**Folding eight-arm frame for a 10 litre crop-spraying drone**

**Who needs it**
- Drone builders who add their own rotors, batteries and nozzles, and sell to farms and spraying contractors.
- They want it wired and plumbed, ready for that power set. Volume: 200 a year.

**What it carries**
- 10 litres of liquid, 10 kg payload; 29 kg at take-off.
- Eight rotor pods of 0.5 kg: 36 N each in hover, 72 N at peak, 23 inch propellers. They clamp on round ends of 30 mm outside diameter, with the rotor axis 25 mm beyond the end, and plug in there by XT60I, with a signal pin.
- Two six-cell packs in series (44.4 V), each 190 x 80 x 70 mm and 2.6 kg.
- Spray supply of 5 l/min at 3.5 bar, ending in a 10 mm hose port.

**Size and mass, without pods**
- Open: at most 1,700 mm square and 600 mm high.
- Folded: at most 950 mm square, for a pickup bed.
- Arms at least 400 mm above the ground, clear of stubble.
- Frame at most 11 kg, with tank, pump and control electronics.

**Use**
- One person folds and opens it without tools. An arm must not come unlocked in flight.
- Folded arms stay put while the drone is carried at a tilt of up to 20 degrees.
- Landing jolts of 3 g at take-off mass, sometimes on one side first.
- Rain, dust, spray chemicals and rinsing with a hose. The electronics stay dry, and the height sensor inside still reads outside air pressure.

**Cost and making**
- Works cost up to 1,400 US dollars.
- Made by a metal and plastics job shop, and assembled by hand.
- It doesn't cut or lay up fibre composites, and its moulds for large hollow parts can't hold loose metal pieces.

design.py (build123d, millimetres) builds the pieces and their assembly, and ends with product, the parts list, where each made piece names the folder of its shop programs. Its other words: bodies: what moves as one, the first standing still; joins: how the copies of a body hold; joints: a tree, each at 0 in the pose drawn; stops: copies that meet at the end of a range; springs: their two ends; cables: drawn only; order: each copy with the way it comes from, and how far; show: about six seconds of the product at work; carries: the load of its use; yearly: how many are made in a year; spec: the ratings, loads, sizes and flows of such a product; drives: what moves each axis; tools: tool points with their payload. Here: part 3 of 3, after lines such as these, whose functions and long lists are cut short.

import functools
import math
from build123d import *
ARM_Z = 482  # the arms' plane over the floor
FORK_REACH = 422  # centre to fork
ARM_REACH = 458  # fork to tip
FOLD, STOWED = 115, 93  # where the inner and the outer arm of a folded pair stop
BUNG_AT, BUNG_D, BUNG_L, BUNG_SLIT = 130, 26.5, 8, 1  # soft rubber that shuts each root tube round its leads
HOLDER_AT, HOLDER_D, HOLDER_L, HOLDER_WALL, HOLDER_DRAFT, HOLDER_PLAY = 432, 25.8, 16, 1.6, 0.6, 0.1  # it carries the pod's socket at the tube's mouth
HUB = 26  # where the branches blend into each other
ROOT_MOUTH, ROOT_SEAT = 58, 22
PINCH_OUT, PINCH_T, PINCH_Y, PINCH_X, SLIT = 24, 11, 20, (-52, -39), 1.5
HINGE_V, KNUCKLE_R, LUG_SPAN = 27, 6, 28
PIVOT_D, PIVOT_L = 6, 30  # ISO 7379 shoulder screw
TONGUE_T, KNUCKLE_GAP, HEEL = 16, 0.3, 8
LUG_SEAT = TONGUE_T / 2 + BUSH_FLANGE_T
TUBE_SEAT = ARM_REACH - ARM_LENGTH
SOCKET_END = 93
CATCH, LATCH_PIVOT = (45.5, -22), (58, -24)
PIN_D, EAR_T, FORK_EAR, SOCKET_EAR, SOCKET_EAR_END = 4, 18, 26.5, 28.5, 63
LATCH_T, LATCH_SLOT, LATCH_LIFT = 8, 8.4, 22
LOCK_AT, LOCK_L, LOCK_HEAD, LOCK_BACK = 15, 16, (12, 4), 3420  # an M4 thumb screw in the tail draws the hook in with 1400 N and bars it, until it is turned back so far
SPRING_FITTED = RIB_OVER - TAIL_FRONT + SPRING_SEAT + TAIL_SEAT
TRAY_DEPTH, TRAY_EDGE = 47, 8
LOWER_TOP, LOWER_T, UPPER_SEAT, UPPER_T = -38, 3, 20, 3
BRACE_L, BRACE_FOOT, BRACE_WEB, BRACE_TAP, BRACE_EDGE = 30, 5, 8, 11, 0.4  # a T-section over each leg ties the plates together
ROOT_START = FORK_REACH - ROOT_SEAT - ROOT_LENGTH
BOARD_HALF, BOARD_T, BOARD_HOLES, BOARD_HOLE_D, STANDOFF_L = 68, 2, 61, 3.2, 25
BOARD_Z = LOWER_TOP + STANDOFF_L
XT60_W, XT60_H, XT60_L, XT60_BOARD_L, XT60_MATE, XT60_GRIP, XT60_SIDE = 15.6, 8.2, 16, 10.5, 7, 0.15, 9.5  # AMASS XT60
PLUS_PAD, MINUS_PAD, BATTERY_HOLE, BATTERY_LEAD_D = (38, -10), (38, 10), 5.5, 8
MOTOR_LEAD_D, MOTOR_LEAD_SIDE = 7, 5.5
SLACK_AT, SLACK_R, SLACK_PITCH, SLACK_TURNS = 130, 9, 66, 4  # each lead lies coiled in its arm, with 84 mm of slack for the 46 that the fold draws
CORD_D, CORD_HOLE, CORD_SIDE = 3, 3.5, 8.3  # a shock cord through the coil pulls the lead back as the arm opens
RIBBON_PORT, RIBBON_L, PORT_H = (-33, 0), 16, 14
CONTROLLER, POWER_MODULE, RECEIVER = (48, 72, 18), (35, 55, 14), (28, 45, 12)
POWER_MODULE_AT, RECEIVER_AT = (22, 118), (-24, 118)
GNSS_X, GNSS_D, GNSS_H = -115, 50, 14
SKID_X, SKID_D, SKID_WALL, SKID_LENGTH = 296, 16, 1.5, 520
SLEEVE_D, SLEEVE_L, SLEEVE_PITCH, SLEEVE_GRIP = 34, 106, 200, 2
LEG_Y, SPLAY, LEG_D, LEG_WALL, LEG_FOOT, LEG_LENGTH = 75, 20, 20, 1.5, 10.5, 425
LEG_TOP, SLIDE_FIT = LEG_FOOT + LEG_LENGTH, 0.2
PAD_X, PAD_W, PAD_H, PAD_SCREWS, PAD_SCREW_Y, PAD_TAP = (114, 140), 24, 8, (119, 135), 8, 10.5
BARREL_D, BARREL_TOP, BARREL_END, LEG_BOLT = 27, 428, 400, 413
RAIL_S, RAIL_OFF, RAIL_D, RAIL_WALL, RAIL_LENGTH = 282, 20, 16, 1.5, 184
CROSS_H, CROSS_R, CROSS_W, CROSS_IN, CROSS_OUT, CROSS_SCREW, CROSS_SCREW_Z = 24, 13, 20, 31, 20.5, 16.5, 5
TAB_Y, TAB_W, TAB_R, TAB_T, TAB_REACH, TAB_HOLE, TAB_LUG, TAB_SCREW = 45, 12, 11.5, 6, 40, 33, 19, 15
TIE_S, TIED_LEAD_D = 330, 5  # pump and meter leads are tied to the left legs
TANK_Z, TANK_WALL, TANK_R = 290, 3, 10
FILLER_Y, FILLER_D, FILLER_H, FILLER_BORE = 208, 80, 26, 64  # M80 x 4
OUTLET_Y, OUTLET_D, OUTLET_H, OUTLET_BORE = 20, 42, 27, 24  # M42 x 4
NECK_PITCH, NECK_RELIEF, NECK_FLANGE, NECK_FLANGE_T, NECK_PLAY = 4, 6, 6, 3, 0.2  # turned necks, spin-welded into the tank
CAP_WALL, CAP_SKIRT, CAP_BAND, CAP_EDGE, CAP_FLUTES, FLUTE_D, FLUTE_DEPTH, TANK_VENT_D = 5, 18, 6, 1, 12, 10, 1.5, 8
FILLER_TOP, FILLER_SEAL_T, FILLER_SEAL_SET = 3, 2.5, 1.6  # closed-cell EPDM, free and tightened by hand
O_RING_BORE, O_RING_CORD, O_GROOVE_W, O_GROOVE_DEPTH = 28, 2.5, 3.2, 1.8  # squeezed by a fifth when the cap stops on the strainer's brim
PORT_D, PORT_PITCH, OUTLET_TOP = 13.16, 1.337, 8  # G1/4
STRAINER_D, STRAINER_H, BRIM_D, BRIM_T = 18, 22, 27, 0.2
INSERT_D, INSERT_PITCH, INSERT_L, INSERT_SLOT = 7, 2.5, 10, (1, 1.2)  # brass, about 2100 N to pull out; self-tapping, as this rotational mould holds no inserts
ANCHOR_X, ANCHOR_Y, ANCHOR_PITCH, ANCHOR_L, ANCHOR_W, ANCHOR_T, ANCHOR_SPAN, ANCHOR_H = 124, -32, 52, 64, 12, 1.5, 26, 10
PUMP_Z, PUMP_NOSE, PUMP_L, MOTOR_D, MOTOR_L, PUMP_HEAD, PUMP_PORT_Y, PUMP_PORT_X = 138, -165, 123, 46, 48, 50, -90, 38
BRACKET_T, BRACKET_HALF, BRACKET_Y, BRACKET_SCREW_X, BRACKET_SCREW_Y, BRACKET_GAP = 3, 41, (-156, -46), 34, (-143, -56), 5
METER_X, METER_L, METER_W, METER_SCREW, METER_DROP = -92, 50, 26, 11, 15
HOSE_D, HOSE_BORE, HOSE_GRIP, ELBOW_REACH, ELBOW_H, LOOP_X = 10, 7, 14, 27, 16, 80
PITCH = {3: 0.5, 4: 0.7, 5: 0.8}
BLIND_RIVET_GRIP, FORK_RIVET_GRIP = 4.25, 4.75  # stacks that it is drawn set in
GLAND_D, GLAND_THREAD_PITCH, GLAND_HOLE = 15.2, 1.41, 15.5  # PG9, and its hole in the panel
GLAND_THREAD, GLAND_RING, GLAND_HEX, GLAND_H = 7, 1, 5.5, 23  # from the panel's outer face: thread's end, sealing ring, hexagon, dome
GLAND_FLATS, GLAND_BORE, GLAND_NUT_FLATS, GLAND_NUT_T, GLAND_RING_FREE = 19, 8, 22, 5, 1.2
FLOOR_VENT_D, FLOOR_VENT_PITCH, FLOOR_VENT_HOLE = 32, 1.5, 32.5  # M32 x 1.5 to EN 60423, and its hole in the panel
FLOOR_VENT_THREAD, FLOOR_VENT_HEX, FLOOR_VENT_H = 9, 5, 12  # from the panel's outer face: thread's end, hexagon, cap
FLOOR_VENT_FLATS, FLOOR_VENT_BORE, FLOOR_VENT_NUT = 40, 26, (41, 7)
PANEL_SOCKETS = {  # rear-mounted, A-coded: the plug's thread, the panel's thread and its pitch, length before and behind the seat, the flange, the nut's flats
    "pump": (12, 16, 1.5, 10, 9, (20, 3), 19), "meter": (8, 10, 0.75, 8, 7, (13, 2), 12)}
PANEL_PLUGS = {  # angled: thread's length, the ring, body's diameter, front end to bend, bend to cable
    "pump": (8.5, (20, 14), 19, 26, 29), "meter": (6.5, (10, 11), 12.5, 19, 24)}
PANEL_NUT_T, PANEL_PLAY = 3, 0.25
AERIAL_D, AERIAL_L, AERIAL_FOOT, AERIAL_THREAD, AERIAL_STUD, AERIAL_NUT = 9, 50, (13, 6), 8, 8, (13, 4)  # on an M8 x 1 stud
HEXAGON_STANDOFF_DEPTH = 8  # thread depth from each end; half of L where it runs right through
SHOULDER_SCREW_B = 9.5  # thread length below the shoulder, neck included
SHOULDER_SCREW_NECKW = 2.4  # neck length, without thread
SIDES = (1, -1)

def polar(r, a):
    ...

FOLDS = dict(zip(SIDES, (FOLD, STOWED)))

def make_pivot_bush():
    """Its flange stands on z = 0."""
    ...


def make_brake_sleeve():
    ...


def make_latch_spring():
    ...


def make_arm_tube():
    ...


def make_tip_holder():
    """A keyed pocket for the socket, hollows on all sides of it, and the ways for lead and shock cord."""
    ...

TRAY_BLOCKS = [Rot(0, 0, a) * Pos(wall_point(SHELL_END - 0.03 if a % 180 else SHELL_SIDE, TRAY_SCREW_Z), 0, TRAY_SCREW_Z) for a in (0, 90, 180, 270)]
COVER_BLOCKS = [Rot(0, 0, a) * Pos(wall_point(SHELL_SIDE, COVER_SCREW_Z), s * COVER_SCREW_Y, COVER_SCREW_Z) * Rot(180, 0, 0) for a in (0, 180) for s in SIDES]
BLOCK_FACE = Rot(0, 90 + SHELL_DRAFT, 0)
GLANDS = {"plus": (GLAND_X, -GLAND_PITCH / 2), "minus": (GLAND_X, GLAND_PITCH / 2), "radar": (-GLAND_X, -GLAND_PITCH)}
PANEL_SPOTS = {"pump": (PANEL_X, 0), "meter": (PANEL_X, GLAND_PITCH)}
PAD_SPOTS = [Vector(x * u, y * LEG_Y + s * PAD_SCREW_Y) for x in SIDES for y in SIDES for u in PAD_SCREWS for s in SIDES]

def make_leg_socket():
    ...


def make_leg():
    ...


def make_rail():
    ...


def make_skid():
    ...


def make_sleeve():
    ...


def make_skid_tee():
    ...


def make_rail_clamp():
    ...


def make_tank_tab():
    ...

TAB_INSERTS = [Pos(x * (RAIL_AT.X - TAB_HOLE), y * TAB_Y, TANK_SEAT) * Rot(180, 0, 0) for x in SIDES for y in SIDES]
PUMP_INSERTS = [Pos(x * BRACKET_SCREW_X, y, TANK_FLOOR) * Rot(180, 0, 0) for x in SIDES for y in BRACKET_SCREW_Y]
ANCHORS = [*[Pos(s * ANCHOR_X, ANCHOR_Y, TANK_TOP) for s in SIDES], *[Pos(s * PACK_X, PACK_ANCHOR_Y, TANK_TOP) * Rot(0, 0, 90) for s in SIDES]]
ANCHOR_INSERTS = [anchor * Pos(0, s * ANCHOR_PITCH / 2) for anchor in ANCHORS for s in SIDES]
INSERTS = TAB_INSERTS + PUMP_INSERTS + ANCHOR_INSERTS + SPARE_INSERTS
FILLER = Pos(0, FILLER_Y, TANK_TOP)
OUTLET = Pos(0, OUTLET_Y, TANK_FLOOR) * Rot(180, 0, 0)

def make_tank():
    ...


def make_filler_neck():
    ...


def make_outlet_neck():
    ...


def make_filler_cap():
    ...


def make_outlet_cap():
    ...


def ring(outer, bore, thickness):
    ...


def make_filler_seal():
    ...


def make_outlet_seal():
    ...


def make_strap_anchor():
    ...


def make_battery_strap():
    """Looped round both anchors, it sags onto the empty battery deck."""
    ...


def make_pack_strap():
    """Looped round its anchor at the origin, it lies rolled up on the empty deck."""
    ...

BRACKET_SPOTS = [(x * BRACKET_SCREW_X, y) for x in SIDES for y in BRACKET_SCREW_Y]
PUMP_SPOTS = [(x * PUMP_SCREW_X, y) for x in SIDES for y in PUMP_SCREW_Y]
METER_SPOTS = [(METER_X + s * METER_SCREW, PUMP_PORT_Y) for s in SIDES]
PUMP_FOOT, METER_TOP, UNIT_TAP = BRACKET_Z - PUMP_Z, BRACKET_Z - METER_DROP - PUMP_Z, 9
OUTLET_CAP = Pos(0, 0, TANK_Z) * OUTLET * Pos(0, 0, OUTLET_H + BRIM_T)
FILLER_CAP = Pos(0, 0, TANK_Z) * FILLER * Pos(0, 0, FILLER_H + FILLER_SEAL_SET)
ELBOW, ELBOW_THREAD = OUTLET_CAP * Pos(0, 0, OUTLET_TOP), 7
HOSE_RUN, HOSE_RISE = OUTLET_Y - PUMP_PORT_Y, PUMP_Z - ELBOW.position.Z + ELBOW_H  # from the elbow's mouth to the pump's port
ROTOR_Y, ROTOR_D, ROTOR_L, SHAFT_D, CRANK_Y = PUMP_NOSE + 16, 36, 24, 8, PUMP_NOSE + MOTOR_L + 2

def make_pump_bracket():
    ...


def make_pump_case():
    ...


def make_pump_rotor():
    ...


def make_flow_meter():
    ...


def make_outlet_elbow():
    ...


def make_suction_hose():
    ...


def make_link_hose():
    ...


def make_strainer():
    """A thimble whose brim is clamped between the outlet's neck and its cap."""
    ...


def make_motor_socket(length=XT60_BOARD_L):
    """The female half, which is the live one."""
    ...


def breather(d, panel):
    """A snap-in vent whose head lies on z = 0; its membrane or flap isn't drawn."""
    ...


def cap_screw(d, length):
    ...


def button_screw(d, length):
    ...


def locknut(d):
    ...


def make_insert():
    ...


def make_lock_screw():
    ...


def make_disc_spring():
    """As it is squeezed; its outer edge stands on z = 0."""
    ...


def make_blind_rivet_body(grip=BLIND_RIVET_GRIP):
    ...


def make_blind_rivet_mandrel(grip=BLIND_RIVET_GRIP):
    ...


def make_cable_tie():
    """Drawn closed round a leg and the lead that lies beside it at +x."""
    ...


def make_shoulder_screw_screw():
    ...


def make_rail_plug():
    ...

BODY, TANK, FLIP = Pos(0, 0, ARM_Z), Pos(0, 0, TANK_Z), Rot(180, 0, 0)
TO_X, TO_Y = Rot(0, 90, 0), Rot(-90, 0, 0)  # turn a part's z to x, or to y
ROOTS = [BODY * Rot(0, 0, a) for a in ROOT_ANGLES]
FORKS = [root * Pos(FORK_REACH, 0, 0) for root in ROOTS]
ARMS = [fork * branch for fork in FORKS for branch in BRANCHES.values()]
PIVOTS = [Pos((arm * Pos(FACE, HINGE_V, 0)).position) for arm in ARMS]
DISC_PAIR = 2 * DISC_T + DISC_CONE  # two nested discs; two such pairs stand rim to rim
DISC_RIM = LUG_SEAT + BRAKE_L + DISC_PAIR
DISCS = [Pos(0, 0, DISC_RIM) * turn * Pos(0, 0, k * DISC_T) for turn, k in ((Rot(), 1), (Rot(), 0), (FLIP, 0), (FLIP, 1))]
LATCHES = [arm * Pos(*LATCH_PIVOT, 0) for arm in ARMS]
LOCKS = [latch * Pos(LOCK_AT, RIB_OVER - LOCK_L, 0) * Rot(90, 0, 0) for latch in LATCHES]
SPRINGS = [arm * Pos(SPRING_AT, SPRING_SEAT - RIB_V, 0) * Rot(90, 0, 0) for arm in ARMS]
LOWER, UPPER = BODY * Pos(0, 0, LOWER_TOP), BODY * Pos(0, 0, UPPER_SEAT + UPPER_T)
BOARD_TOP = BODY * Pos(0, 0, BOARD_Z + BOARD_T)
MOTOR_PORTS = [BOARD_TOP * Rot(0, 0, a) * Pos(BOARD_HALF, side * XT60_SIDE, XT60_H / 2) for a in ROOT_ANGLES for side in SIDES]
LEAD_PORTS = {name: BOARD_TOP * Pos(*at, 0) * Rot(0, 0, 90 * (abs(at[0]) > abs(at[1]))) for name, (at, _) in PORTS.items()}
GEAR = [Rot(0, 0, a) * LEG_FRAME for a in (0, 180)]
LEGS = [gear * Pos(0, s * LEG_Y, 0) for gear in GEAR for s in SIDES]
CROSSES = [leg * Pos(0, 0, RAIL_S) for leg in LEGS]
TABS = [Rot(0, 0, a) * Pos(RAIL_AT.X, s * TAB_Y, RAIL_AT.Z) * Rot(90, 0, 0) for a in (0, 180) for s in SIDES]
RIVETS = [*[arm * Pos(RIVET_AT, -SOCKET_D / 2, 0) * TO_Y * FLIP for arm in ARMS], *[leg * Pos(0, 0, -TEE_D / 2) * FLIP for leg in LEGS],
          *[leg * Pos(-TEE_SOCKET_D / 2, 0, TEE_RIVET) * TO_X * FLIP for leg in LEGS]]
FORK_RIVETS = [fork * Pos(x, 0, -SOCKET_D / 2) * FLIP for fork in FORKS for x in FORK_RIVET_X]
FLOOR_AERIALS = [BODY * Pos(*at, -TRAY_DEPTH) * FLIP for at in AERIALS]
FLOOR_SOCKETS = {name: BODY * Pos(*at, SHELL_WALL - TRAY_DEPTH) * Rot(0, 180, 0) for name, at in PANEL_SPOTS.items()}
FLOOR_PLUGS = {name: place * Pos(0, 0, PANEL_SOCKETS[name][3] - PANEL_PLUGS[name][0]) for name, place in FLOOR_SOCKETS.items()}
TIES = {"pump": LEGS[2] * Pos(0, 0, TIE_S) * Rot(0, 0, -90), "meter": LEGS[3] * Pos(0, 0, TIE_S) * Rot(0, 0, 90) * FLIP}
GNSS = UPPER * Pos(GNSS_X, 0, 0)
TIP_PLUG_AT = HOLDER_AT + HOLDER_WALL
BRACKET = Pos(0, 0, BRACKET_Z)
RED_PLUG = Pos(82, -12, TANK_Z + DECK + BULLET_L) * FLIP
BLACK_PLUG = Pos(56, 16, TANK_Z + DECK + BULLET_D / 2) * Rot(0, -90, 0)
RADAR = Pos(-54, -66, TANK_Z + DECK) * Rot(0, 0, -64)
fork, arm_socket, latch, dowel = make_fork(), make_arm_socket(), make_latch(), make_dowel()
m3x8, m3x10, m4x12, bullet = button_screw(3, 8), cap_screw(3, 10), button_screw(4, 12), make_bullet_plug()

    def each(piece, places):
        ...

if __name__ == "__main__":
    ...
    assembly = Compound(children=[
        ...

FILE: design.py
        *each(m3x10, [place * Pos(x, -PINCH_Y, PINCH_T / 2) for place in FORKS for x in PINCH_X]),  # Fork screw
        *each(make_blind_rivet_body(FORK_RIVET_GRIP), FORK_RIVETS),  # Fork rivet
        *each(make_blind_rivet_mandrel(FORK_RIVET_GRIP), FORK_RIVETS),  # Fork rivet mandrel
        *each(dowel, [arm * Pos(*CATCH, -EAR_T / 2) for arm in ARMS]),  # Catch pin
        *each(make_shoulder_screw_screw(), [pivot * Pos(0, 0, DISC_RIM + DISC_PAIR - PIVOT_L) for pivot in PIVOTS]),  # Pivot screw
        *each(make_disc_spring(), [pivot * disc for pivot in PIVOTS for disc in DISCS]),  # Disc spring
        *each(make_brake_sleeve(), [pivot * Pos(0, 0, LUG_SEAT) for pivot in PIVOTS]),  # Brake sleeve
        *each(make_pivot_bush(), [pivot * turn * Pos(0, 0, TONGUE_T / 2) for pivot in PIVOTS for turn in (Rot(), FLIP)]),  # Pivot bush
        *each(ring(10, 5.3, 1), [pivot * Pos(0, 0, -LUG_SPAN / 2) * FLIP for pivot in PIVOTS]),  # Pivot washer
        *each(locknut(5), [pivot * Pos(0, 0, -LUG_SPAN / 2 - 1) * FLIP for pivot in PIVOTS]),  # Pivot nut
        *each(arm_socket, ARMS[:4]),  # Red arm socket
        *each(arm_socket, ARMS[4:]),  # Black arm socket
        *each(make_arm_tube(), [arm * Pos(TUBE_SEAT, 0, 0) * Plane.YZ.location for arm in ARMS]),  # Arm tube
        *each(latch, LATCHES[:4]),  # Red latch
        *each(latch, LATCHES[4:]),  # Black latch
        *each(dowel, [place * Pos(0, 0, -EAR_T / 2) for place in LATCHES]),  # Latch pin
        *each(make_latch_spring(), SPRINGS),  # Latch spring
        *each(make_lock_screw(), LOCKS),  # Lock screw
        *each(make_tip_holder(), [arm * Pos(HOLDER_AT, 0, 0) * Plane.YZ.location for arm in ARMS]),  # Tip holder
        *each(make_motor_socket(XT60_L), [arm * Pos(TIP_PLUG_AT + XT60_L, 0, 0) for arm in ARMS]),  # Tip plug
        *each(make_leg_socket(), [leg * Pos(0, 0, LEG_TOP) for leg in LEGS]),  # Leg socket
        *each(cap_screw(4, 16), [LOWER * Pos(spot.X, spot.Y, BRACE_FOOT) for spot in PAD_SPOTS]),  # Pad screw
        *each(make_leg(), [leg * Pos(0, 0, LEG_FOOT) for leg in LEGS]),  # Leg
        *each(make_cable_tie(), TIES.values()),  # Cable tie
        *each(button_screw(4, 30), [leg * Pos(0, PAD_W / 2, LEG_BOLT) * TO_Y for leg in LEGS]),  # Leg bolt
        *each(locknut(4), [leg * Pos(0, -PAD_W / 2, LEG_BOLT) * TO_Y * FLIP for leg in LEGS]),  # Leg nut
        *each(make_rail_clamp(), CROSSES),  # Rail clamp
        *each(m3x10, [cross * Pos(CROSS_SCREW, -PINCH_T / 2, s * CROSS_SCREW_Z) * TO_Y * FLIP for cross in CROSSES for s in SIDES]),  # Rail clamp screw
        *each(button_screw(3, 30), [cross * Pos(-RAIL_OFF, 0, CROSS_H / 2) for cross in CROSSES]),  # Rail bolt
        *each(locknut(3), [cross * Pos(-RAIL_OFF, 0, -CROSS_H / 2) * FLIP for cross in CROSSES]),  # Rail nut
        *each(make_rail(), [gear * Pos(-RAIL_OFF, RAIL_LENGTH / 2, RAIL_S) * TO_Y * FLIP for gear in GEAR]),  # Rail
        *each(make_rail_plug(), [gear * Pos(-RAIL_OFF, s * RAIL_LENGTH / 2, RAIL_S) * Rot(-90 * s, 0, 0) for gear in GEAR for s in SIDES]),  # Rail plug
        *each(make_tank_tab(), TABS),  # Tank tab
        *each(m3x10, [tab * Pos(PINCH_T / 2, -TAB_SCREW, 0) * TO_X for tab in TABS]),  # Tab screw
        *each(cap_screw(4, 12), [tab * Pos(-TAB_HOLE, TAB_R - TAB_T, 0) * TO_Y * FLIP for tab in TABS]),  # Tank screw
        *each(make_skid_tee(), LEGS),  # Skid tee
        *each(make_blind_rivet_body(), RIVETS),  # Rivet
        *each(make_blind_rivet_mandrel(), RIVETS),  # Rivet mandrel
        *each(make_skid(), [gear * Pos(0, -SKID_LENGTH / 2, 0) * TO_Y for gear in GEAR]),  # Skid
        *each(make_sleeve(), [gear * Pos(0, k * SLEEVE_PITCH - SLEEVE_L / 2, 0) * TO_Y for gear in GEAR for k in (0, 1, -1)]),  # Foam sleeve
        TANK * make_tank(),  # Tank-1
        *each(make_insert(), [TANK * place for place in INSERTS]),  # Insert
        TANK * FILLER * make_filler_neck(),  # Filler neck-1
        TANK * OUTLET * make_outlet_neck(),  # Outlet neck-1
        FILLER_CAP * make_filler_cap(),  # Filler cap-1
        FILLER_CAP * Pos(0, 0, -FILLER_SEAL_T) * make_filler_seal(),  # Filler seal-1
        FILLER_CAP * Pos(0, 0, FILLER_TOP) * breather(TANK_VENT_D, FILLER_TOP),  # Tank vent-1
        OUTLET_CAP * make_outlet_cap(),  # Outlet cap-1
        OUTLET_CAP * Pos(0, 0, (O_GROOVE_DEPTH - BRIM_T) / 2) * make_outlet_seal(),  # Outlet seal-1
        OUTLET_CAP * FLIP * make_strainer(),  # Strainer-1
        ELBOW * make_outlet_elbow(),  # Outlet elbow-1
        *each(make_strap_anchor(), [TANK * anchor for anchor in ANCHORS]),  # Strap anchor
        *each(cap_screw(4, 8), [TANK * place * Pos(0, 0, ANCHOR_T) for place in ANCHOR_INSERTS]),  # Anchor screw
        TANK * Pos(0, ANCHOR_Y, 0) * make_battery_strap(),  # Battery strap-1
        *each(make_pack_strap(), [TANK * anchor for anchor in ANCHORS[2:]]),  # Pack strap
        BRACKET * make_pump_bracket(),  # Pump bracket-1
        *each(ring(8, 4.3, BRACKET_GAP), [BRACKET * Pos(*spot, BRACKET_T) for spot in BRACKET_SPOTS]),  # Bracket spacer
        *each(cap_screw(4, 14), [BRACKET * Pos(*spot, 0) * FLIP for spot in BRACKET_SPOTS]),  # Bracket screw
        Pos(0, 0, PUMP_Z) * make_pump_case(),  # Pump case-1
        Pos(0, 0, PUMP_Z) * make_pump_rotor(),  # Pump rotor-1
        *each(button_screw(4, 10), [BRACKET * Pos(*spot, BRACKET_T) for spot in PUMP_SPOTS]),  # Pump screw
        Pos(METER_X, PUMP_PORT_Y, PUMP_Z) * make_flow_meter(),  # Flow meter-1
        *each(ring(8, 4.3, METER_DROP), [BRACKET * Pos(*spot, -METER_DROP) for spot in METER_SPOTS]),  # Meter spacer
        *each(button_screw(4, 25), [BRACKET * Pos(*spot, BRACKET_T) for spot in METER_SPOTS]),  # Meter screw
        Pos(0, PUMP_PORT_Y, PUMP_Z) * Rot(-math.degrees(math.atan2(HOSE_RISE, HOSE_RUN)), 0, 0) * make_suction_hose(),  # Suction hose-1
        Pos(HOSE_GRIP - PUMP_PORT_X, PUMP_PORT_Y, PUMP_Z) * TO_X * FLIP * make_link_hose(),  # Link hose-1
    ])


def copies(piece, *numbers):
    return [f"{piece}-{n}" for n in numbers]


def first(piece, count, start=1):
    return copies(piece, *range(start, start + count))


def point(place, x=0, y=0, z=0):
    return [round(v, 3) for v in (place * Pos(x, y, z)).position]

def way(place, x=0, y=0, z=0):
    return [round(v, 5) for v in (place * Pos(x, y, z)).position - place.position]


def coloured(piece, k, each_colour):
    return f"{'Red' if k < each_colour else 'Black'} {piece}-{k % each_colour + 1}"


def made(folder, material, finish, **more):
    return {"folder": folder, "material": material, "finish": finish, **more}


def bought(name, material, finish, grams, **more):
    return {"bought": name, "material": material, "finish": finish, "grams": grams, **more}


def standard(name, finish="blackened steel", material="stainless steel A2"):
    return {"bought": name, "material": material, "finish": finish}


def thread(male, d, pitch, start, end):
    return {"male": male, "d": d, "pitch": pitch, "from": list(start), "to": list(end)}


def neck_thread(d, height):
    return thread(True, d, NECK_PITCH, (0, 0, NECK_FLANGE_T + NECK_RELIEF), (0, 0, height))


def cap_thread(d):
    return thread(False, d, NECK_PITCH, (0, 0, -NECK_RELIEF), (0, 0, -CAP_SKIRT))


def panel_pieces(name, socket_grams, nut_grams, plug_grams):
    """A socket in the floor, its sealing ring and nut, and the plug on the lead."""
    (mate, d, pitch, front, *_, flats), reach, title = PANEL_SOCKETS[name], PANEL_PLUGS[name][0], name.capitalize()
    socket = f"circular panel socket {PANEL_NAMES[name]}, rear mount, IP67"
    return {f"{title} socket": bought(socket, "brass", "nickel", socket_grams, threads=[thread(True, d, pitch, (0, 0, 0), (0, 0, front)), thread(False, mate, 1, (0, 0, 1), (0, 0, front))]),
            f"{title} socket ring": bought(f"EPDM sealing ring M{d}, {d} x {flats} x {GLAND_RING_FREE}", "rubber EPDM", RUBBER, 0.1),
            f"{title} socket nut": bought(socket, "brass", "nickel", nut_grams, threads=[thread(False, d, pitch, (0, 0, 0), (0, 0, PANEL_NUT_T))]),
            f"{title} plug": bought(f"circular cable plug {PANEL_NAMES[name]}, angled, IP67", "PA6", PLASTIC, plug_grams, threads=[thread(True, mate, 1, (0, 0, 0), (0, 0, reach))])}


def put(pieces, direction=None, travel=None, **more):
    step = {"put": [pieces] if isinstance(pieces, str) else pieces, **more}
    return {**step, "from": list(direction), "travel": travel} if direction else step


def group(name, *steps):
    return {"group": name, "steps": list(steps)}


def rivet_steps(*numbers):
    return [put([f"Rivet-{n}", f"Rivet mandrel-{n}"], way(RIVETS[n - 1], z=1), 12) for n in numbers]


ALLOY, RED, BLACK = "aluminium 6061-T6", "#b5161c anodised", "#151515 anodised"
CARBON, RUBBER, RED_LEAD, PLASTIC, YELLOW, WHITE = "#242426 plastic", "black rubber", "#c0281e rubber", "black plastic", "#e8b018 plastic", "#ececf2 plastic"
PUMP = "brushless motor 48 V 80 W with controller and diaphragm pump head, 5 l/min at 4.5 bar, 10 mm push-in ports, IP67"
RIVET = "blind rivet 3.2 x 8, dome, stainless steel A2, ISO 15983, grip 3 to 5"
PANEL_NAMES = {"pump": "M12 A, 3 pins, 250 V, 4 A", "meter": "M8 A, 3 pins, 60 V, 3 A"}
AERIAL = "aerial 2.4 GHz, 50 mm, IP67, panel mount M8 x 1, with its coaxial lead and U.FL plug"
ZU, ZD, ORIGIN = (0, 0, 1), (0, 0, -1), Pos(0, 0, 0)

PIECES = {
    "Lower plate": made("lower_plate", ALLOY, BLACK),
    "Upper plate": made("upper_plate", ALLOY, BLACK),
    "Clamp saddle": made("clamp_saddle", ALLOY, BLACK),
    "Clamp cap": made("clamp_cap", ALLOY, BLACK),
    "Shell block": made("shell_block", ALLOY, "aluminium"),
    "Leg brace": made("leg_brace", "aluminium 6063-T6", "aluminium"),
    "Tray": made("tray", "ASA", WHITE),
    "Cover": made("cover", "ASA", WHITE),
    "End seal": made("end_seal", "foam", "#c8c8cc rubber"),
    "Side seal": made("side_seal", "foam", "#c8c8cc rubber"),
    "Pad seal": made("pad_seal", "foam", RUBBER),
    "Root bung": made("root_bung", "rubber EPDM", RUBBER),
    "Collar": made("collar", "rubber EPDM", RUBBER),
    "Distribution board": made("distribution_board", "FR4", PLASTIC),
    "Red fork": made("fork", ALLOY, RED),
    "Black fork": made("fork", ALLOY, BLACK),
    "Red arm socket": made("arm_socket", ALLOY, RED),
    "Black arm socket": made("arm_socket", ALLOY, BLACK),
    "Red latch": made("latch", "stainless steel 420", "#b5161c paint"),
    "Black latch": made("latch", "stainless steel 420", "black paint"),
    "Pivot bush": made("pivot_bush", "phosphor bronze", "bronze"),
    "Brake sleeve": made("brake_sleeve", "stainless steel 303", "stainless steel"),
    "Tip holder": made("tip_holder", "ABS", PLASTIC),
    "Latch spring": made("latch_spring", "stainless steel 304", "stainless steel"),
    "Leg socket": made("leg_socket", ALLOY, BLACK),
    "Leg": made("leg", ALLOY, BLACK),
    "Rail": made("rail", ALLOY, BLACK),
    "Rail clamp": made("rail_clamp", ALLOY, BLACK),
    "Tank tab": made("tank_tab", ALLOY, BLACK),
    "Skid": made("skid", ALLOY, "aluminium"),
    "Skid tee": made("skid_tee", "PA6-GF30", PLASTIC),
    "Foam sleeve": made("foam_sleeve", "foam", RUBBER),
    "Tank": made("tank", "HDPE", "#e6e3da plastic"),
    "Filler neck": made("filler_neck", "HDPE", "#e6e3da plastic", threads=[neck_thread(FILLER_D, FILLER_H)]),
    "Outlet neck": made("outlet_neck", "HDPE", "#e6e3da plastic", threads=[neck_thread(OUTLET_D, OUTLET_H)]),
    "Filler cap": made("filler_cap", "PP", PLASTIC, threads=[cap_thread(FILLER_D)]),
    "Outlet cap": made("outlet_cap", "PP", "#e6e3da plastic", threads=[cap_thread(OUTLET_D), thread(False, PORT_D, PORT_PITCH, (0, 0, OUTLET_TOP), (0, 0, 0))]),
    "Filler seal": made("filler_seal", "foam", RUBBER),
    "Strap anchor": made("strap_anchor", "aluminium 5052-H32", BLACK),
    "Pump bracket": made("pump_bracket", ALLOY, BLACK),
    "Root tube": bought("roll-wrapped carbon fibre tube 30 x 25, cut to 300 and drilled", "carbon fibre", CARBON, 100),
    "Arm tube": bought("roll-wrapped carbon fibre tube 30 x 26, cut to 400 and drilled", "carbon fibre", CARBON, 109),
    # The threads in pump and meter are brass inserts, which aren't drawn
    "Pump case": bought(PUMP, "PA6-GF30", PLASTIC, 290, threads=[thread(False, 4, PITCH[4], (*spot, PUMP_FOOT), (*spot, PUMP_FOOT - UNIT_TAP)) for spot in PUMP_SPOTS]),
    "Pump rotor": bought(PUMP, "steel", "steel", 100),
    "Flow meter": bought("turbine flow meter 5 V, 0.3 to 10 l/min, loss at most 0.5 bar at 5 l/min, 10 mm push-in", "acetal (POM)", PLASTIC, 35, threads=[
        thread(False, 4, PITCH[4], (s * METER_SCREW, 0, METER_TOP), (s * METER_SCREW, 0, METER_TOP - UNIT_TAP)) for s in SIDES]),
    "Outlet elbow": bought("push-in elbow G1/4, 10 mm tube, swivelling, 10 bar", "PBT", PLASTIC, 22, threads=[thread(True, PORT_D, PORT_PITCH, (0, 0, 0), (0, 0, -ELBOW_THREAD))]),
    "Suction hose": bought("polyurethane hose 10 x 7", "TPU", "#d9d6cc plastic", 14, tube=HOSE_D),
    "Link hose": bought("polyurethane hose 10 x 7", "TPU", "#d9d6cc plastic", 3, tube=HOSE_D),
    "Strainer": bought("thimble strainer 18 mm with a 27 mm brim, 50 mesh", "stainless steel 316", "stainless steel", 5),
    "Outlet seal": standard(f"ORING {O_RING_BORE}x{O_RING_CORD}", RUBBER, "rubber EPDM"),  # 50 Shore A
    "Insert": bought("self-tapping insert for soft plastics, M4, outside 7 x 2.5, 10 long, slotted", "brass", "brass", 1.5, threads=[
        thread(False, 4, PITCH[4], (0, 0, 0), (0, 0, -INSERT_L)), thread(True, INSERT_D, -INSERT_PITCH, (0, 0, 0), (0, 0, -INSERT_L))]),
    "Battery strap": bought("rubber-faced hook-and-loop battery strap 20 x 600, with buckle", "fabric", RUBBER, 18, flexible=True),
    "Pack strap": bought("rubber-faced hook-and-loop strap 20 x 750, with buckle", "fabric", RUBBER, 22, flexible=True),
    "Cable tie": bought("cable tie 4.8 x 200, black nylon, 220 N", "PA6", PLASTIC, 0.9, flexible=True),
    "Sealing washer": bought("EPDM sealing washer M3, 3 x 6 x 0.8", "rubber EPDM", RUBBER, 0.02),
    "Rail plug": bought("tube end plug or cap, plug for tube dia. 16 x 1-2", "polyethylene", PLASTIC, 1, flexible=True),  # only its thin ribs and sleeve bend, not its head
    "Cover vent": bought("snap-in membrane vent for a 4 mm hole, 2 mm panel", "silicone", "grey rubber", 0.1),
    "Tank vent": bought("snap-in umbrella air valve for an 8 mm hole, 3 mm panel", "silicone", "grey rubber", 0.1),
    "Cable gland": bought("nylon gland with PG9 thread, for 4 to 8 mm, IP68", "PA6", PLASTIC, 7, threads=[thread(True, GLAND_D, GLAND_THREAD_PITCH, (0, 0, 0), (0, 0, -GLAND_THREAD))]),
    "Gland ring": bought("EPDM sealing ring PG9, 15.2 x 19 x 1.2", "rubber EPDM", RUBBER, 0.1),
    "Gland nut": bought("locknut PG9, nylon, 22 across flats", "PA6", PLASTIC, 1.4, threads=[thread(False, GLAND_D, GLAND_THREAD_PITCH, (0, 0, 0), (0, 0, GLAND_NUT_T))]),
    "Floor vent": bought("screw-in membrane vent M32 x 1.5, 16 l/min of air at 12 mbar, oil-repellent, IP67", "PA6", PLASTIC, 12,
                         threads=[thread(True, FLOOR_VENT_D, FLOOR_VENT_PITCH, (0, 0, 0), (0, 0, -FLOOR_VENT_THREAD))]),
    "Floor vent ring": bought("EPDM sealing ring M32, 32 x 38 x 1.2", "rubber EPDM", RUBBER, 0.5),
    "Floor vent nut": bought("locknut M32 x 1.5, nylon, 41 across flats", "PA6", PLASTIC, 5, threads=[thread(False, FLOOR_VENT_D, FLOOR_VENT_PITCH, (0, 0, 0), (0, 0, FLOOR_VENT_NUT[1]))]),
    **panel_pieces("pump", 19.7, 2.8, 22.7), **panel_pieces("meter", 5.5, 1, 6),
    "Aerial": bought(AERIAL, "TPU", PLASTIC, 9, threads=[thread(True, AERIAL_THREAD, 1, (0, 0, 0), (0, 0, -AERIAL_STUD))]),
    "Aerial nut": standard("ISO4035 M8x1", "stainless steel"),
    "GNSS module": bought("GNSS receiver with compass, 5 V 0.5 W, 50 mm puck with its lead", "ABS", PLASTIC, 33),
    "Flight controller": bought("flight controller 5 V 5 W, with inertial unit and barometer", "aluminium", "dark grey paint", 87),
    "Power module": bought("power module 12S to 5 V 4 A, with voltage sensor", "aluminium", "dark grey paint", 41),
    "Receiver": bought("radio receiver 2.4 GHz 5 V 0.5 W, 16 channels, S.BUS, two U.FL aerial sockets", "ABS", PLASTIC, 16),
    "Motor socket": bought("XT60I board socket 60 A, female, angled, with signal pin", "PA6", YELLOW, 4),
    "Motor plug": bought("XT60I cable plug 60 A, male, with signal pin", "PA6", YELLOW, 4),
    "Tip plug": bought("XT60I cable socket 60 A, female, with signal pin", "PA6", PLASTIC, 4),
    **{name: bought(f"keyed JST {kind} plug in its board socket, {amps} A", "PA6", "white plastic", 1.5) for name, kind, amps in (
        ("Lead port", "XH 3-way", 3), ("Radar port", "XH 4-way", 3), ("Meter port", "PH 3-way", 2), ("Power port", "XH 2-way", 3))},
    "Ribbon port": bought("keyed 14-way ribbon plug in its board socket, 2 mm pitch", "PA6", "white plastic", 2),
    "Plus plug": bought("anti-spark bullet plug 8 mm, 200 A steady and 300 A for a minute, red", "PA6", "#c0281e plastic", 16),
    "Minus plug": bought("bullet socket 8 mm, 200 A steady and 300 A for a minute, black", "PA6", PLASTIC, 16),
    "Radar plug": bought("sealed keyed plug, 4 pins, 3 A", "PA6", PLASTIC, 7),
    "Pivot screw": bought("shoulder screw 6 x 30, M5, ISO 7379, stainless 17-4 PH", "stainless steel 17-4 PH, hardened", "blackened steel", 10.4, threads=[thread(True, 5, PITCH[5], (0, 0, -SHOULDER_SCREW_NECKW), (0, 0, -SHOULDER_SCREW_B))]),
    "Disc spring": bought("disc spring DIN 2093 A, 12.5 x 6.2 x 0.7, stainless", "stainless spring steel 301", "blackened steel", 0.51),
    "Lock screw": bought("knurled thumb screw M4 x 16, head 12 x 4, with a nylon locking patch", "stainless steel 303", "stainless steel", 5, threads=[thread(True, 4, PITCH[4], (0, 0, 0), (0, 0, -LOCK_L))]),
    **{name: bought("hardened dowel pin 4 m6 x 18, stainless, ISO 8734", "stainless steel 420, hardened", "stainless steel", 1.75) for name in ("Catch pin", "Latch pin")},
    "Standoff": bought("hexagon standoff M3 x 25, female-female, 5.5 across flats, brass", "brass", "brass", 4.82, threads=[
        thread(False, 3, PITCH[3], (0, 0, z), (0, 0, abs(z - HEXAGON_STANDOFF_DEPTH))) for z in (0, STANDOFF_L)]),
    "Bracket spacer": bought("aluminium round spacer M4 x 5, plain, outside 8", "aluminium", BLACK, 0.5),
    "Meter spacer": bought("aluminium round spacer M4 x 15, plain, outside 8", "aluminium", BLACK, 1.4),
    **{name: bought(RIVET, "stainless steel A2", "blackened steel", 0.5, set=True) for name in ("Rivet", "Fork rivet")},
    **{name: bought(RIVET, "stainless steel A2", "blackened steel", 0.22, set=True) for name in ("Rivet mandrel", "Fork rivet mandrel")},
    # Screws without a locknut are bought with a nylon locking patch.
    **{name: standard("ISO7380 M3x8") for name in ("Block screw", "Shell screw", "Standoff screw")},
    **{name: standard("ISO4762 M3x10") for name in ("Fork screw", "Rail clamp screw", "Tab screw")},
    **{name: standard("ISO7380 M4x12") for name in ("Saddle screw", "Brace screw")},
    **{name: standard(size) for name, size in {
        "Clamp screw": "ISO4762 M4x30", "Pad screw": "ISO4762 M4x16", "Tube lock screw": "ISO4762 M4x10", "Tank screw": "ISO4762 M4x12", "Anchor screw": "ISO4762 M4x8", "Bracket screw": "ISO4762 M4x14",
        "Leg bolt": "ISO7380 M4x30", "Rail bolt": "ISO7380 M3x30", "Pump screw": "ISO7380 M4x10", "Meter screw": "ISO7380 M4x25",
        "Leg nut": "ISO10511 M4", "Rail nut": "ISO10511 M3", "Pivot nut": "ISO7040 M5", "Pivot washer": "ISO7089 M5"}.items()},
}

BODIES = {"frame": ["Lower plate-1"], "pump rotor": ["Pump rotor-1"], "filler cap": ["Filler cap-1", "Filler seal-1", "Tank vent-1"]}
JOINTS = [
    {"name": "pump", "type": "hinge", "on": "frame", "moves": "pump rotor", "at": [0, ROTOR_Y, PUMP_Z], "axis": [0, 1, 0]},
    {"name": "filler", "type": "screw", "on": "frame", "moves": "filler cap", "at": point(FILLER_CAP), "axis": [0, 0, 1], "pitch": NECK_PITCH, "range": [0, 1800], "comes_out": True},
]
BOARD_PORTS = first("Motor socket", 8) + [f"{name} port-1" for name in ("Lead", "Radar", "Meter", "Power", "Ribbon")]
JOINS = [
    *[[seal, "Tray-1", "glue"] for seal in first("End seal", 2) + first("Side seal", 2)],
    *[[part, "Distribution board-1", "solder"] for part in BOARD_PORTS],
    *[[f"Motor plug-{n}", f"Motor socket-{n}", "press"] for n in range(1, 9)],  # it is their slit contacts that grip
    ["Filler neck-1", "Tank-1", "weld"], ["Outlet neck-1", "Tank-1", "weld"],
    *[[f"Foam sleeve-{k + 1}", f"Skid-{k // 3 + 1}", "press"] for k in range(6)],
    *[join for k in range(4) for join in (
        [f"Collar-{k + 1}", f"Root tube-{k + 1}", "press"], [f"Root bung-{k + 1}", f"Root tube-{k + 1}", "press"], [coloured("fork", k, 2), f"Root tube-{k + 1}", "clamp"],
        [f"Rail clamp-{k + 1}", f"Leg-{k + 1}", "clamp"], [f"Tank tab-{k + 1}", f"Rail-{k // 2 + 1}", "clamp"], [f"Rail plug-{k + 1}", f"Rail-{k // 2 + 1}", "press"],
        [f"Skid tee-{k + 1}", f"Leg-{k + 1}", "glue"], [f"Skid tee-{k + 1}", f"Skid-{k // 2 + 1}", "glue"])],
    *[[f"Clamp cap-{k + 1}", f"Root tube-{k // 2 + 1}", "clamp"] for k in range(8)],
    ["Flight controller-1", "Distribution board-1", "glue"], ["Power module-1", "Lower plate-1", "glue"], ["Receiver-1", "Lower plate-1", "glue"], ["GNSS module-1", "Upper plate-1", "glue"],  # foam tape
    ["Cover vent-1", "Cover-1", "snap"], ["Tank vent-1", "Filler cap-1", "snap"],
    ["Filler seal-1", "Filler cap-1", "press"], ["Cable tie-1", "Leg-3", "tie"], ["Cable tie-2", "Leg-4", "tie"],
    # Each hose end is held by a push-in fitting's collet and sealed by its O-ring
    ["Suction hose-1", "Outlet elbow-1", "press"], ["Suction hose-1", "Pump case-1", "press"], ["Link hose-1", "Pump case-1", "press"], ["Link hose-1", "Flow meter-1", "press"],
    *[[strap, f"Strap anchor-{n}", "tie"] for n, strap in enumerate(["Battery strap-1"] * 2 + first("Pack strap", 2), 1)],  # threaded through and closed on itself
]
STOPS, COILS, MOTOR_LEADS, CORDS, ARM_STEPS = [], [], [], [], []
for k, arm in enumerate(ARMS):
    n, side = k + 1, SIDES[k % 2]
    fork_name, socket_name, latch_name = coloured("fork", k // 2, 2), coloured("arm socket", k, 4), coloured("latch", k, 4)
    bushes, freed = first("Pivot bush", 2, 2 * k + 1), {f"lock {n}": LOCK_BACK}
    BODIES[f"arm {n}"] = [socket_name, *bushes, *[f"{piece}-{n}" for piece in ("Arm tube", "Rivet", "Rivet mandrel", "Latch pin", "Latch spring", "Tip holder", "Tip plug")]]
    BODIES[f"latch {n}"], BODIES[f"lock {n}"] = [latch_name], [f"Lock screw-{n}"]
    JOINTS += [
        {"name": f"fold {n}", "type": "hinge", "on": "frame", "moves": f"arm {n}", "at": point(PIVOTS[k]), "axis": way(arm, z=1), "range": [0, FOLDS[side]],
         "after": {**freed, f"latch {n}": LATCH_LIFT}, "holds_by": [latch_name, f"Catch pin-{n}"]},  # once it is unlatched, the brake in its hinge holds it
        {"name": f"latch {n}", "type": "hinge", "on": f"arm {n}", "moves": f"latch {n}", "at": point(LATCHES[k]), "axis": way(arm, z=1), "range": [0, LATCH_LIFT], "after": freed},
        {"name": f"lock {n}", "type": "screw", "on": f"latch {n}", "moves": f"lock {n}", "at": point(LOCKS[k]), "axis": way(LOCKS[k], z=1), "pitch": PITCH[4],
         "range": [0, 2 * LOCK_BACK], "comes_out": True},
    ]
    STOPS += [{"joint": f"fold {n}", "at": at, "between": [socket_name, fork_name]} for at in (0, FOLDS[side])]
    STOPS += [{"joint": f"latch {n}", "at": at, "between": [latch_name, other]} for at, other in ((0, f"Catch pin-{n}"), (LATCH_LIFT, socket_name))]
    STOPS += [{"joint": f"lock {n}", "at": 0, "between": [f"Lock screw-{n}", socket_name]}]
    COILS.append({"copy": f"Latch spring-{n}", "from": [f"arm {n}", point(SPRINGS[k])], "to": [f"latch {n}", point(SPRINGS[k], z=SPRING_FITTED)]})
    JOINS += [[f"Arm tube-{n}", socket_name, "glue"], [f"Catch pin-{n}", fork_name, "press"], *[[piece, socket_name, "press"] for piece in (f"Latch pin-{n}", *bushes)],
              [f"Tip holder-{n}", f"Arm tube-{n}", "glue"], [f"Tip plug-{n}", f"Tip holder-{n}", "glue"]]
    root, outward = ROOTS[k // 2], way(ROOTS[k // 2], x=1)
    coil = [[f"arm {n}", point(arm, SLACK_AT + q * SLACK_PITCH / 4, *polar(SLACK_R, 90 * q)), way(arm, SLACK_PITCH, *polar(2 * math.pi * SLACK_R, 90 * q + 90))] for q in range(4 * SLACK_TURNS + 1)]
    MOTOR_LEADS.append({"d": MOTOR_LEAD_D, "finish": RUBBER, "through": [
        ["frame", point(MOTOR_PORTS[k], x=XT60_L), outward], ["frame", point(root, ROOT_START + 2, side * 7.3, -3.4), way(root, 1, -0.15 * side, 0.27)],
        *[["frame", point(root, x, side * MOTOR_LEAD_SIDE), outward] for x in (BUNG_AT, BUNG_AT + BUNG_L)], ["frame", point(root, FORK_REACH - ROOT_SEAT, side * 4), outward],
        ["frame", point(arm, HUB), way(arm, x=1)], [f"arm {n}", point(arm, SOCKET_END), way(arm, x=1)], *coil, [f"arm {n}", point(arm, TIP_PLUG_AT), way(arm, x=1)]]})
    CORDS.append({"d": CORD_D, "finish": RUBBER, "through": [  # tied to the lead before its coil, and knotted in the holder
        [f"arm {n}", point(arm, *at), way(arm, x=1)] for at in ((SLACK_AT, SLACK_R - MOTOR_LEAD_D / 2 - CORD_D / 2), (SLACK_AT + SLACK_PITCH / 2,), (SLACK_AT + (SLACK_TURNS - 0.5) * SLACK_PITCH,),
                                                                (HOLDER_AT - 5, 0, CORD_SIDE), (TIP_PLUG_AT + 5, 0, CORD_SIDE))]})
    ARM_STEPS += [
        group(f"arm {n}", put(socket_name), put(bushes[0], ZU, 10), put(bushes[1], ZD, 10), put(f"Arm tube-{n}", way(arm, x=1), 40), *rivet_steps(n),
              put(f"Latch spring-{n}", way(arm, y=-1), 15), put(latch_name, way(arm, y=-1), 15), put(f"Latch pin-{n}", ZU, 22), put(f"Lock screw-{n}", way(arm, y=-1), 18),
              put(f"Tip holder-{n}", way(arm, x=1), 30)),
        group(f"pivot {n}", put(f"Pivot screw-{n}"), *[put(piece, ZD, 45) for piece in (*first("Disc spring", len(DISCS), len(DISCS) * k + 1), f"Brake sleeve-{n}")]),
        put(f"@arm {n}", way(arm, x=1), 20), put(f"@pivot {n}", ZU, 45), put(f"Pivot washer-{n}", ZD, 12), put(f"Pivot nut-{n}", ZD, 12),
    ]


def lead(d, finish, *stations):
    return {"d": d, "finish": finish, "through": [["frame", list(at), list(direction)] for at, direction in stations]}


def up_through(gland):
    return [((*GLANDS[gland], z), ZU) for z in (ARM_Z - TRAY_DEPTH - GLAND_H, ARM_Z + BOARD_Z + BOARD_T)]


def arch(x, y, end):
    """Over from a rising lead, and down onto a pad, port or stud."""
    crest = ((x + end[0]) / 2, (y + end[1]) / 2, min(end[2] + math.dist((x, y), end[:2]) / 2, ARM_Z + UPPER_SEAT - 4))
    return [(crest, (end[0] - x, end[1] - y, 0)), (end, ZD)]


def through_floor(gland, end):
    return up_through(gland) + arch(*GLANDS[gland], end)


def to_floor_plug(name):
    """Up beside a leg, through its tie, and over into the angled plug."""
    tie, plug, (*_, bend, arm) = point(TIES[name], (LEG_D + TIED_LEAD_D) / 2), FLOOR_PLUGS[name], PANEL_PLUGS[name]
    along, end = way(LEGS[2], z=1), point(plug, arm, 0, bend)
    below = (*point(LEGS[2], z=RAIL_S)[:1], math.copysign(LEG_Y - CROSS_R - TIED_LEAD_D, tie[1]), point(LEGS[2], z=RAIL_S)[2])
    return [(below, along), (tie, along), ((end[0] - 34, (tie[1] + 2 * end[1]) / 3, end[2] - 20), (0.5, math.copysign(0.5, -tie[1]), 0.8)), (end, way(plug, x=-1))]


def from_floor_socket(name):
    return [(point(FLOOR_SOCKETS[name], z=-PANEL_SOCKETS[name][4]), ZU), ((*PANEL_SPOTS[name], ARM_Z + BOARD_Z), ZU), *arch(*PANEL_SPOTS[name], PORT_TOP[name])]


PORT_TOP = {name: point(place, z=PORT_H) for name, place in LEAD_PORTS.items()}
MODULE_Z, CONTROLLER_Z = ARM_Z + LOWER_TOP + 8, ARM_Z + BOARD_Z + BOARD_T + 10

# Rails. 44.4 V from two six-cell packs in series, which come with the power set: 75 A in hover, 230 A at peak thrust, by two 6 AWG leads with 8 mm bullet plugs,
# which are the isolator. No fuse is common to all: each branch has its own on the board, so that a short stops one rotor of the eight and not the controller.
#   Eight motor pods, 28.5 A at 72 N each, fused 40 A: XT60I socket on the board, sleeved 2 x 14 AWG and throttle wire through root, fork and hinge, XT60I in the tip's mouth.
#   Pump, 1.8 A, own controller: 3-way lead port (44.4 V fused 3 A, return, pulse), M12 socket in the floor. Flow meter: meter port (5 V, pulse, return), M8 socket in the floor.
#   Radar, 0.2 A: 4-way radar port (44.4 V fused 1 A, return, CAN pair); its contacts are clipped into their housing after passing the gland.
#   Power module, 0.5 A: 2-way power port (44.4 V fused 2 A, return).
# 5 V, 4 A from the power module to the flight controller, which feeds the receiver, the GNSS module and, through the board, the flow meter.
# The controller's ribbon carries the eight throttles, pump pulse, meter pulse and CAN. There is no stop button: the pilot disarms by radio, through two aerials under the floor.
CABLES = MOTOR_LEADS + CORDS + [
    lead(BATTERY_LEAD_D, RED_LEAD, (point(RED_PLUG), ZU), *through_floor("plus", point(BOARD_TOP, *PLUS_PAD))),
    lead(BATTERY_LEAD_D, RUBBER, (point(BLACK_PLUG), (1, 0, 0)), ((92, 16, 372), (0.25, 0, 1)), *through_floor("minus", point(BOARD_TOP, *MINUS_PAD))),
    lead(TIED_LEAD_D, RUBBER, ((-19.5, PUMP_NOSE + 10, PUMP_Z - 12), (-1, 0, -0.1)), ((-60, -148, 140), (-1, 0.2, 0.75)), ((-122, -124, 188), (-1, 0.7, 0.7)),
         ((-196, -62, 240), (-0.4, 0.3, 1)), *to_floor_plug("pump")),
    lead(TIED_LEAD_D, RUBBER, ((METER_X, PUMP_PORT_Y + METER_W / 2, PUMP_Z), (0, 1, 0)), ((-140, 5, 180), (-0.8, 1, 0.7)), ((-198, 54, 240), (-0.3, 0.3, 1)), *to_floor_plug("meter")),
    *[lead(3, RUBBER, *from_floor_socket(name)) for name in PANEL_SPOTS],
    lead(4, "grey rubber", (point(RADAR, z=5), way(RADAR, x=-1)), ((-76, -38, 352), (-0.6, 0.4, 0.9)), *through_floor("radar", PORT_TOP["radar"])),
    lead(3, RUBBER, (point(GNSS, GNSS_D / 2, 0, 6), (1, 0, 0)), ((-50, -14, CONTROLLER_Z + 30), (1, -0.4, -0.1)), ((-12, -24, CONTROLLER_Z + 8), ZD)),
    *[lead(1.4, "grey rubber", ((RECEIVER_AT[0] + 5 * s, RECEIVER_AT[1] + RECEIVER[1] / 2 - 5, MODULE_Z + 4), ZU), *arch(RECEIVER_AT[0] + 5 * s, RECEIVER_AT[1] + RECEIVER[1] / 2 - 5, point(aerial, z=-AERIAL_STUD)))
      for s, aerial in zip(SIDES, FLOOR_AERIALS)],
    lead(3, RUBBER, (PORT_TOP["power"], ZU), ((PORT_TOP["power"][0] + 6, 78, ARM_Z), (0, 0.3, -1)), ((POWER_MODULE_AT[0], POWER_MODULE_AT[1] - 15, MODULE_Z + 6), ZD)),
    lead(3, RUBBER, ((POWER_MODULE_AT[0] - 8, POWER_MODULE_AT[1], MODULE_Z + 6), ZU), ((4, 80, CONTROLLER_Z), (0, -1, 0)), ((2, CONTROLLER[1] / 2, CONTROLLER_Z), (0, -1, 0))),
    lead(2.5, RUBBER, ((RECEIVER_AT[0], RECEIVER_AT[1] - 10, MODULE_Z + 4), ZU), ((-14, 76, CONTROLLER_Z), (0, -1, 0)), ((-12, CONTROLLER[1] / 2, CONTROLLER_Z), (0, -1, 0))),
    lead(2, "grey rubber", (point(BOARD_TOP, *RIBBON_PORT, PORT_H), ZU), ((-25, 0, CONTROLLER_Z + 17), (1, 0, 0)), ((-17, 0, CONTROLLER_Z + 8), ZD)),
]


def gear_steps(j):
    """One side of the landing gear is built aside, and offered up to the tank."""
    gear, pair, names = GEAR[j], (2 * j, 2 * j + 1), lambda piece, each=1: first(piece, 2 * each, 2 * each * j + 1)
    ends = [(k + 1, way(gear, y=SIDES[k % 2])) for k in pair]
    return [
        group(f"skid {j + 1}", put(f"Skid-{j + 1}"), put(f"Foam sleeve-{3 * j + 1}", ends[0][1], 330), *[put(f"Skid tee-{n}", end, 220) for n, end in ends],
              *rivet_steps(*[9 + k for k in pair]), *[put(f"Foam sleeve-{3 * j + 2 + i}", ends[i][1], 120) for i in (0, 1)]),
        group(f"gear {j + 1}", put(f"Rail-{j + 1}"), *[put(f"Tank tab-{n}", end, 60) for n, end in ends], put(names("Tab screw"), way(TABS[2 * j], x=1), 15),
              *[put(f"{piece}-{n}", end, 35) for n, end in ends for piece in ("Rail clamp", "Rail plug")],
              put(names("Rail bolt"), way(gear, z=1), 35), put(names("Rail nut"), way(gear, z=-1), 12),
              put(names("Leg"), way(gear, z=-1), 180), put(names("Rail clamp screw", 2), way(gear, y=-1), 15),
              put(f"@skid {j + 1}", way(gear, z=-1), 40), *rivet_steps(*[13 + k for k in pair]),
              put(names("Leg socket"), way(gear, z=1), 45), put(names("Leg bolt"), way(gear, y=1), 35), put(names("Leg nut"), way(gear, y=-1), 10)),
        put(f"@gear {j + 1}", way(gear, x=0.8, z=-0.6), 90), put(names("Tank screw"), ZD, 15),
    ]


def root_steps(k):
    outward, inward = way(ROOTS[k], x=1), way(ROOTS[k], x=-1)
    return [group(f"root {k + 1}", put(f"Root tube-{k + 1}"), put(f"Collar-{k + 1}", inward, 100), put(coloured("fork", k, 2), outward, 45),
                  *[put([f"Fork rivet-{n}", f"Fork rivet mandrel-{n}"], ZD, 12) for n in (2 * k + 1, 2 * k + 2)], put(first("Fork screw", 2, 2 * k + 1), ZU, 15),
                  put(f"Root bung-{k + 1}", inward, 50)), put(f"@root {k + 1}", ZU, 60)]


def shell_screws(blocks, start):
    return [put(f"{piece}-{start + k}", way(block * BLOCK_FACE, z=1), 12) for k, block in enumerate(blocks) for piece in ("Sealing washer", "Shell screw")]


INSERT_NAMES, UNDERSIDE = first("Insert", len(INSERTS)), len(TAB_INSERTS + PUMP_INSERTS)
# The motor leads and their shock cords are drawn through tubes and forks before bungs and holders go in, and each hook is held open while its catch pin is pressed;
# the steps leave that out
ORDER = [
    put("Tank-1"), put(INSERT_NAMES[:UNDERSIDE], ZD, 12), put(INSERT_NAMES[UNDERSIDE:], ZU, 12), put("Filler neck-1", ZU, 10), put("Outlet neck-1", ZD, 10),
    put(first("Strap anchor", len(ANCHORS)), ZU, 15), put(first("Anchor screw", len(ANCHOR_INSERTS)), ZU, 12), put(["Battery strap-1", *first("Pack strap", 2)], in_place="threaded"),
    group("outlet", put("Outlet cap-1"), put("Strainer-1", ZU, 20), put("Outlet seal-1", ZU, 25), put("Outlet elbow-1", ZD, 12)), put("@outlet", ZD, 30),
    group("filler", put("Filler cap-1"), put("Filler seal-1", ZD, 25), put("Tank vent-1", ZU, 8)), put("@filler", ZU, 25),
    group("pump", put(["Pump case-1", "Pump rotor-1"]), put("Link hose-1", (-1, 0, 0), 20), put("Flow meter-1", (-1, 0, 0), 20), put(first("Meter spacer", 2), ZU, 10),
          put("Pump bracket-1", ZU, 15), put(first("Pump screw", 4) + first("Meter screw", 2), ZU, 30), put(first("Bracket spacer", 4), ZU, 10)),
    put("@pump", ZD, 30), put(first("Bracket screw", 4), ZD, 20), put("Suction hose-1", (1, 0, 0), 25),
    *gear_steps(0), *gear_steps(1),
    group("board", put("Distribution board-1"), put(BOARD_PORTS, ZU, 15), put("Flight controller-1", ZU, 20),
          *[put(first("Motor plug", 2, 2 * k + 1), way(ROOTS[k], x=1), 12) for k in range(4)]),
    group("tray", put("Tray-1"), put(first("Gland ring", len(GLANDS)), ZD, 5), put(first("Cable gland", len(GLANDS)), ZD, 12), put(first("Gland nut", len(GLANDS)), ZU, 10),
          put("Floor vent ring-1", ZD, 5), put("Floor vent-1", ZD, 12), put("Floor vent nut-1", ZU, 10),
          put(["Pump socket-1", "Meter socket-1"], ZU, 15), put(["Pump socket ring-1", "Meter socket ring-1"], ZD, 12),
          put(["Pump socket nut-1", "Meter socket nut-1", *first("Aerial", 2)], ZD, 12), put(first("Aerial nut", 2), ZU, 10),
          put(first("End seal", 2) + first("Side seal", 2), ZU, 10), put(first("Pad seal", 4), ZU, 50)),
    group("centre", put("Lower plate-1"), put(first("Clamp saddle", 8) + first("Shell block", 4) + first("Standoff", 4) + ["Power module-1", "Receiver-1"], ZU, 20),
          put(first("Saddle screw", 16) + first("Block screw", 8) + copies("Standoff screw", 1, 3, 5, 7), ZD, 15),
          put("@board", ZU, 40), put(copies("Standoff screw", 2, 4, 6, 8), ZU, 12), put("@tray", ZD, 55), *shell_screws(TRAY_BLOCKS, 1)),
    put("@centre", ZU, 60), put(first("Leg brace", 4), ZU, 60), put(first("Pad screw", 16), ZU, 20),
    put(["Pump plug-1", "Meter plug-1"], ZD, 12), put(first("Cable tie", 2), in_place="tied"),
    *[step for k in range(4) for step in root_steps(k)], put(first("Clamp cap", 8), ZU, 30),
    group("top", put("Upper plate-1"), put(first("Shell block", 4, 5), ZD, 15), put(first("Block screw", 8, 9), ZU, 12)),
    put("@top", ZU, 30), put(first("Clamp screw", 16) + first("Tube lock screw", 4) + first("Brace screw", 8), ZU, 35), put("GNSS module-1", ZU, 10),
    *ARM_STEPS, put(first("Catch pin", 8), ZU, 22),
    *[put(f"Tip plug-{k + 1}", way(arm, x=1), 30) for k, arm in enumerate(ARMS)],
    put(["Plus plug-1", "Minus plug-1", "Radar plug-1"], ZU, 15),
    group("cover", put("Cover-1"), put("Cover vent-1", ZU, 8)), put("@cover", ZU, 60), *shell_screws(COVER_BLOCKS, 5),
]


def all_arms(joint, value, numbers=range(1, 9)):
    return {f"{joint} {n}": value for n in numbers}


INNER, OUTER = (1, 3, 5, 7), (2, 4, 6, 8)

product = {
    "name": "Folding eight-arm spray drone frame, 10 litres",
    "yearly": 200,
    "pieces": PIECES,
    "bodies": BODIES,
    "joins": JOINS,
    "joints": JOINTS,
    "stops": STOPS,
    "springs": COILS,
    "cables": CABLES,
    "drives": [{"joint": "pump", "by": ["Pump case-1", "Pump rotor-1"], "rated": 0.2, "peak": 0.35, "speed": 18000}],
    "tools": [{"on": "Tank-1", "at": [0, 0, TANK_Z - 30], "payload_kg": 10}],
    "carries": [{"on": ["Tank-1"], "newtons": 155}],  # the tank filled to its neck, and the two packs
    "order": ORDER,
    "show": [
        {"move": all_arms("lock", LOCK_BACK), "seconds": 0.5},
        {"move": all_arms("latch", LATCH_LIFT), "seconds": 0.3},
        {"move": all_arms("fold", FOLD, INNER), "seconds": 1.1},
        {"move": all_arms("fold", STOWED, OUTER), "seconds": 1},
        {"move": all_arms("fold", 0, OUTER), "seconds": 1},
        {"move": all_arms("fold", 0, INNER), "seconds": 1.1},
        {"move": all_arms("latch", 0), "seconds": 0.3},
        {"move": all_arms("lock", 0), "seconds": 0.5},
        {"move": {"pump": 1440}, "seconds": 1, "steady": True},
    ],
    "spec": {
        "size": [1500, 1500, 535],
        "grams": 8800,
        "volts": 44.4,
        "loads": [{"on": f"Arm tube-{k + 1}", "newtons": 72, "way": [0, 0, 1], "at": point(ARMS[k], ARM_REACH)} for k in (0, 1)],  # peak thrust
        # The meter's outlet is where the power set's nozzle line plugs in; its anti-drip nozzles shut the flow.
        "flows": [{"of": "water", "bar": 3.5, "in": point(ELBOW, z=-ELBOW_THREAD + 1), "out": [METER_X - METER_L / 2 + 2, PUMP_PORT_Y, PUMP_Z], "bore": 6}],
    },
}
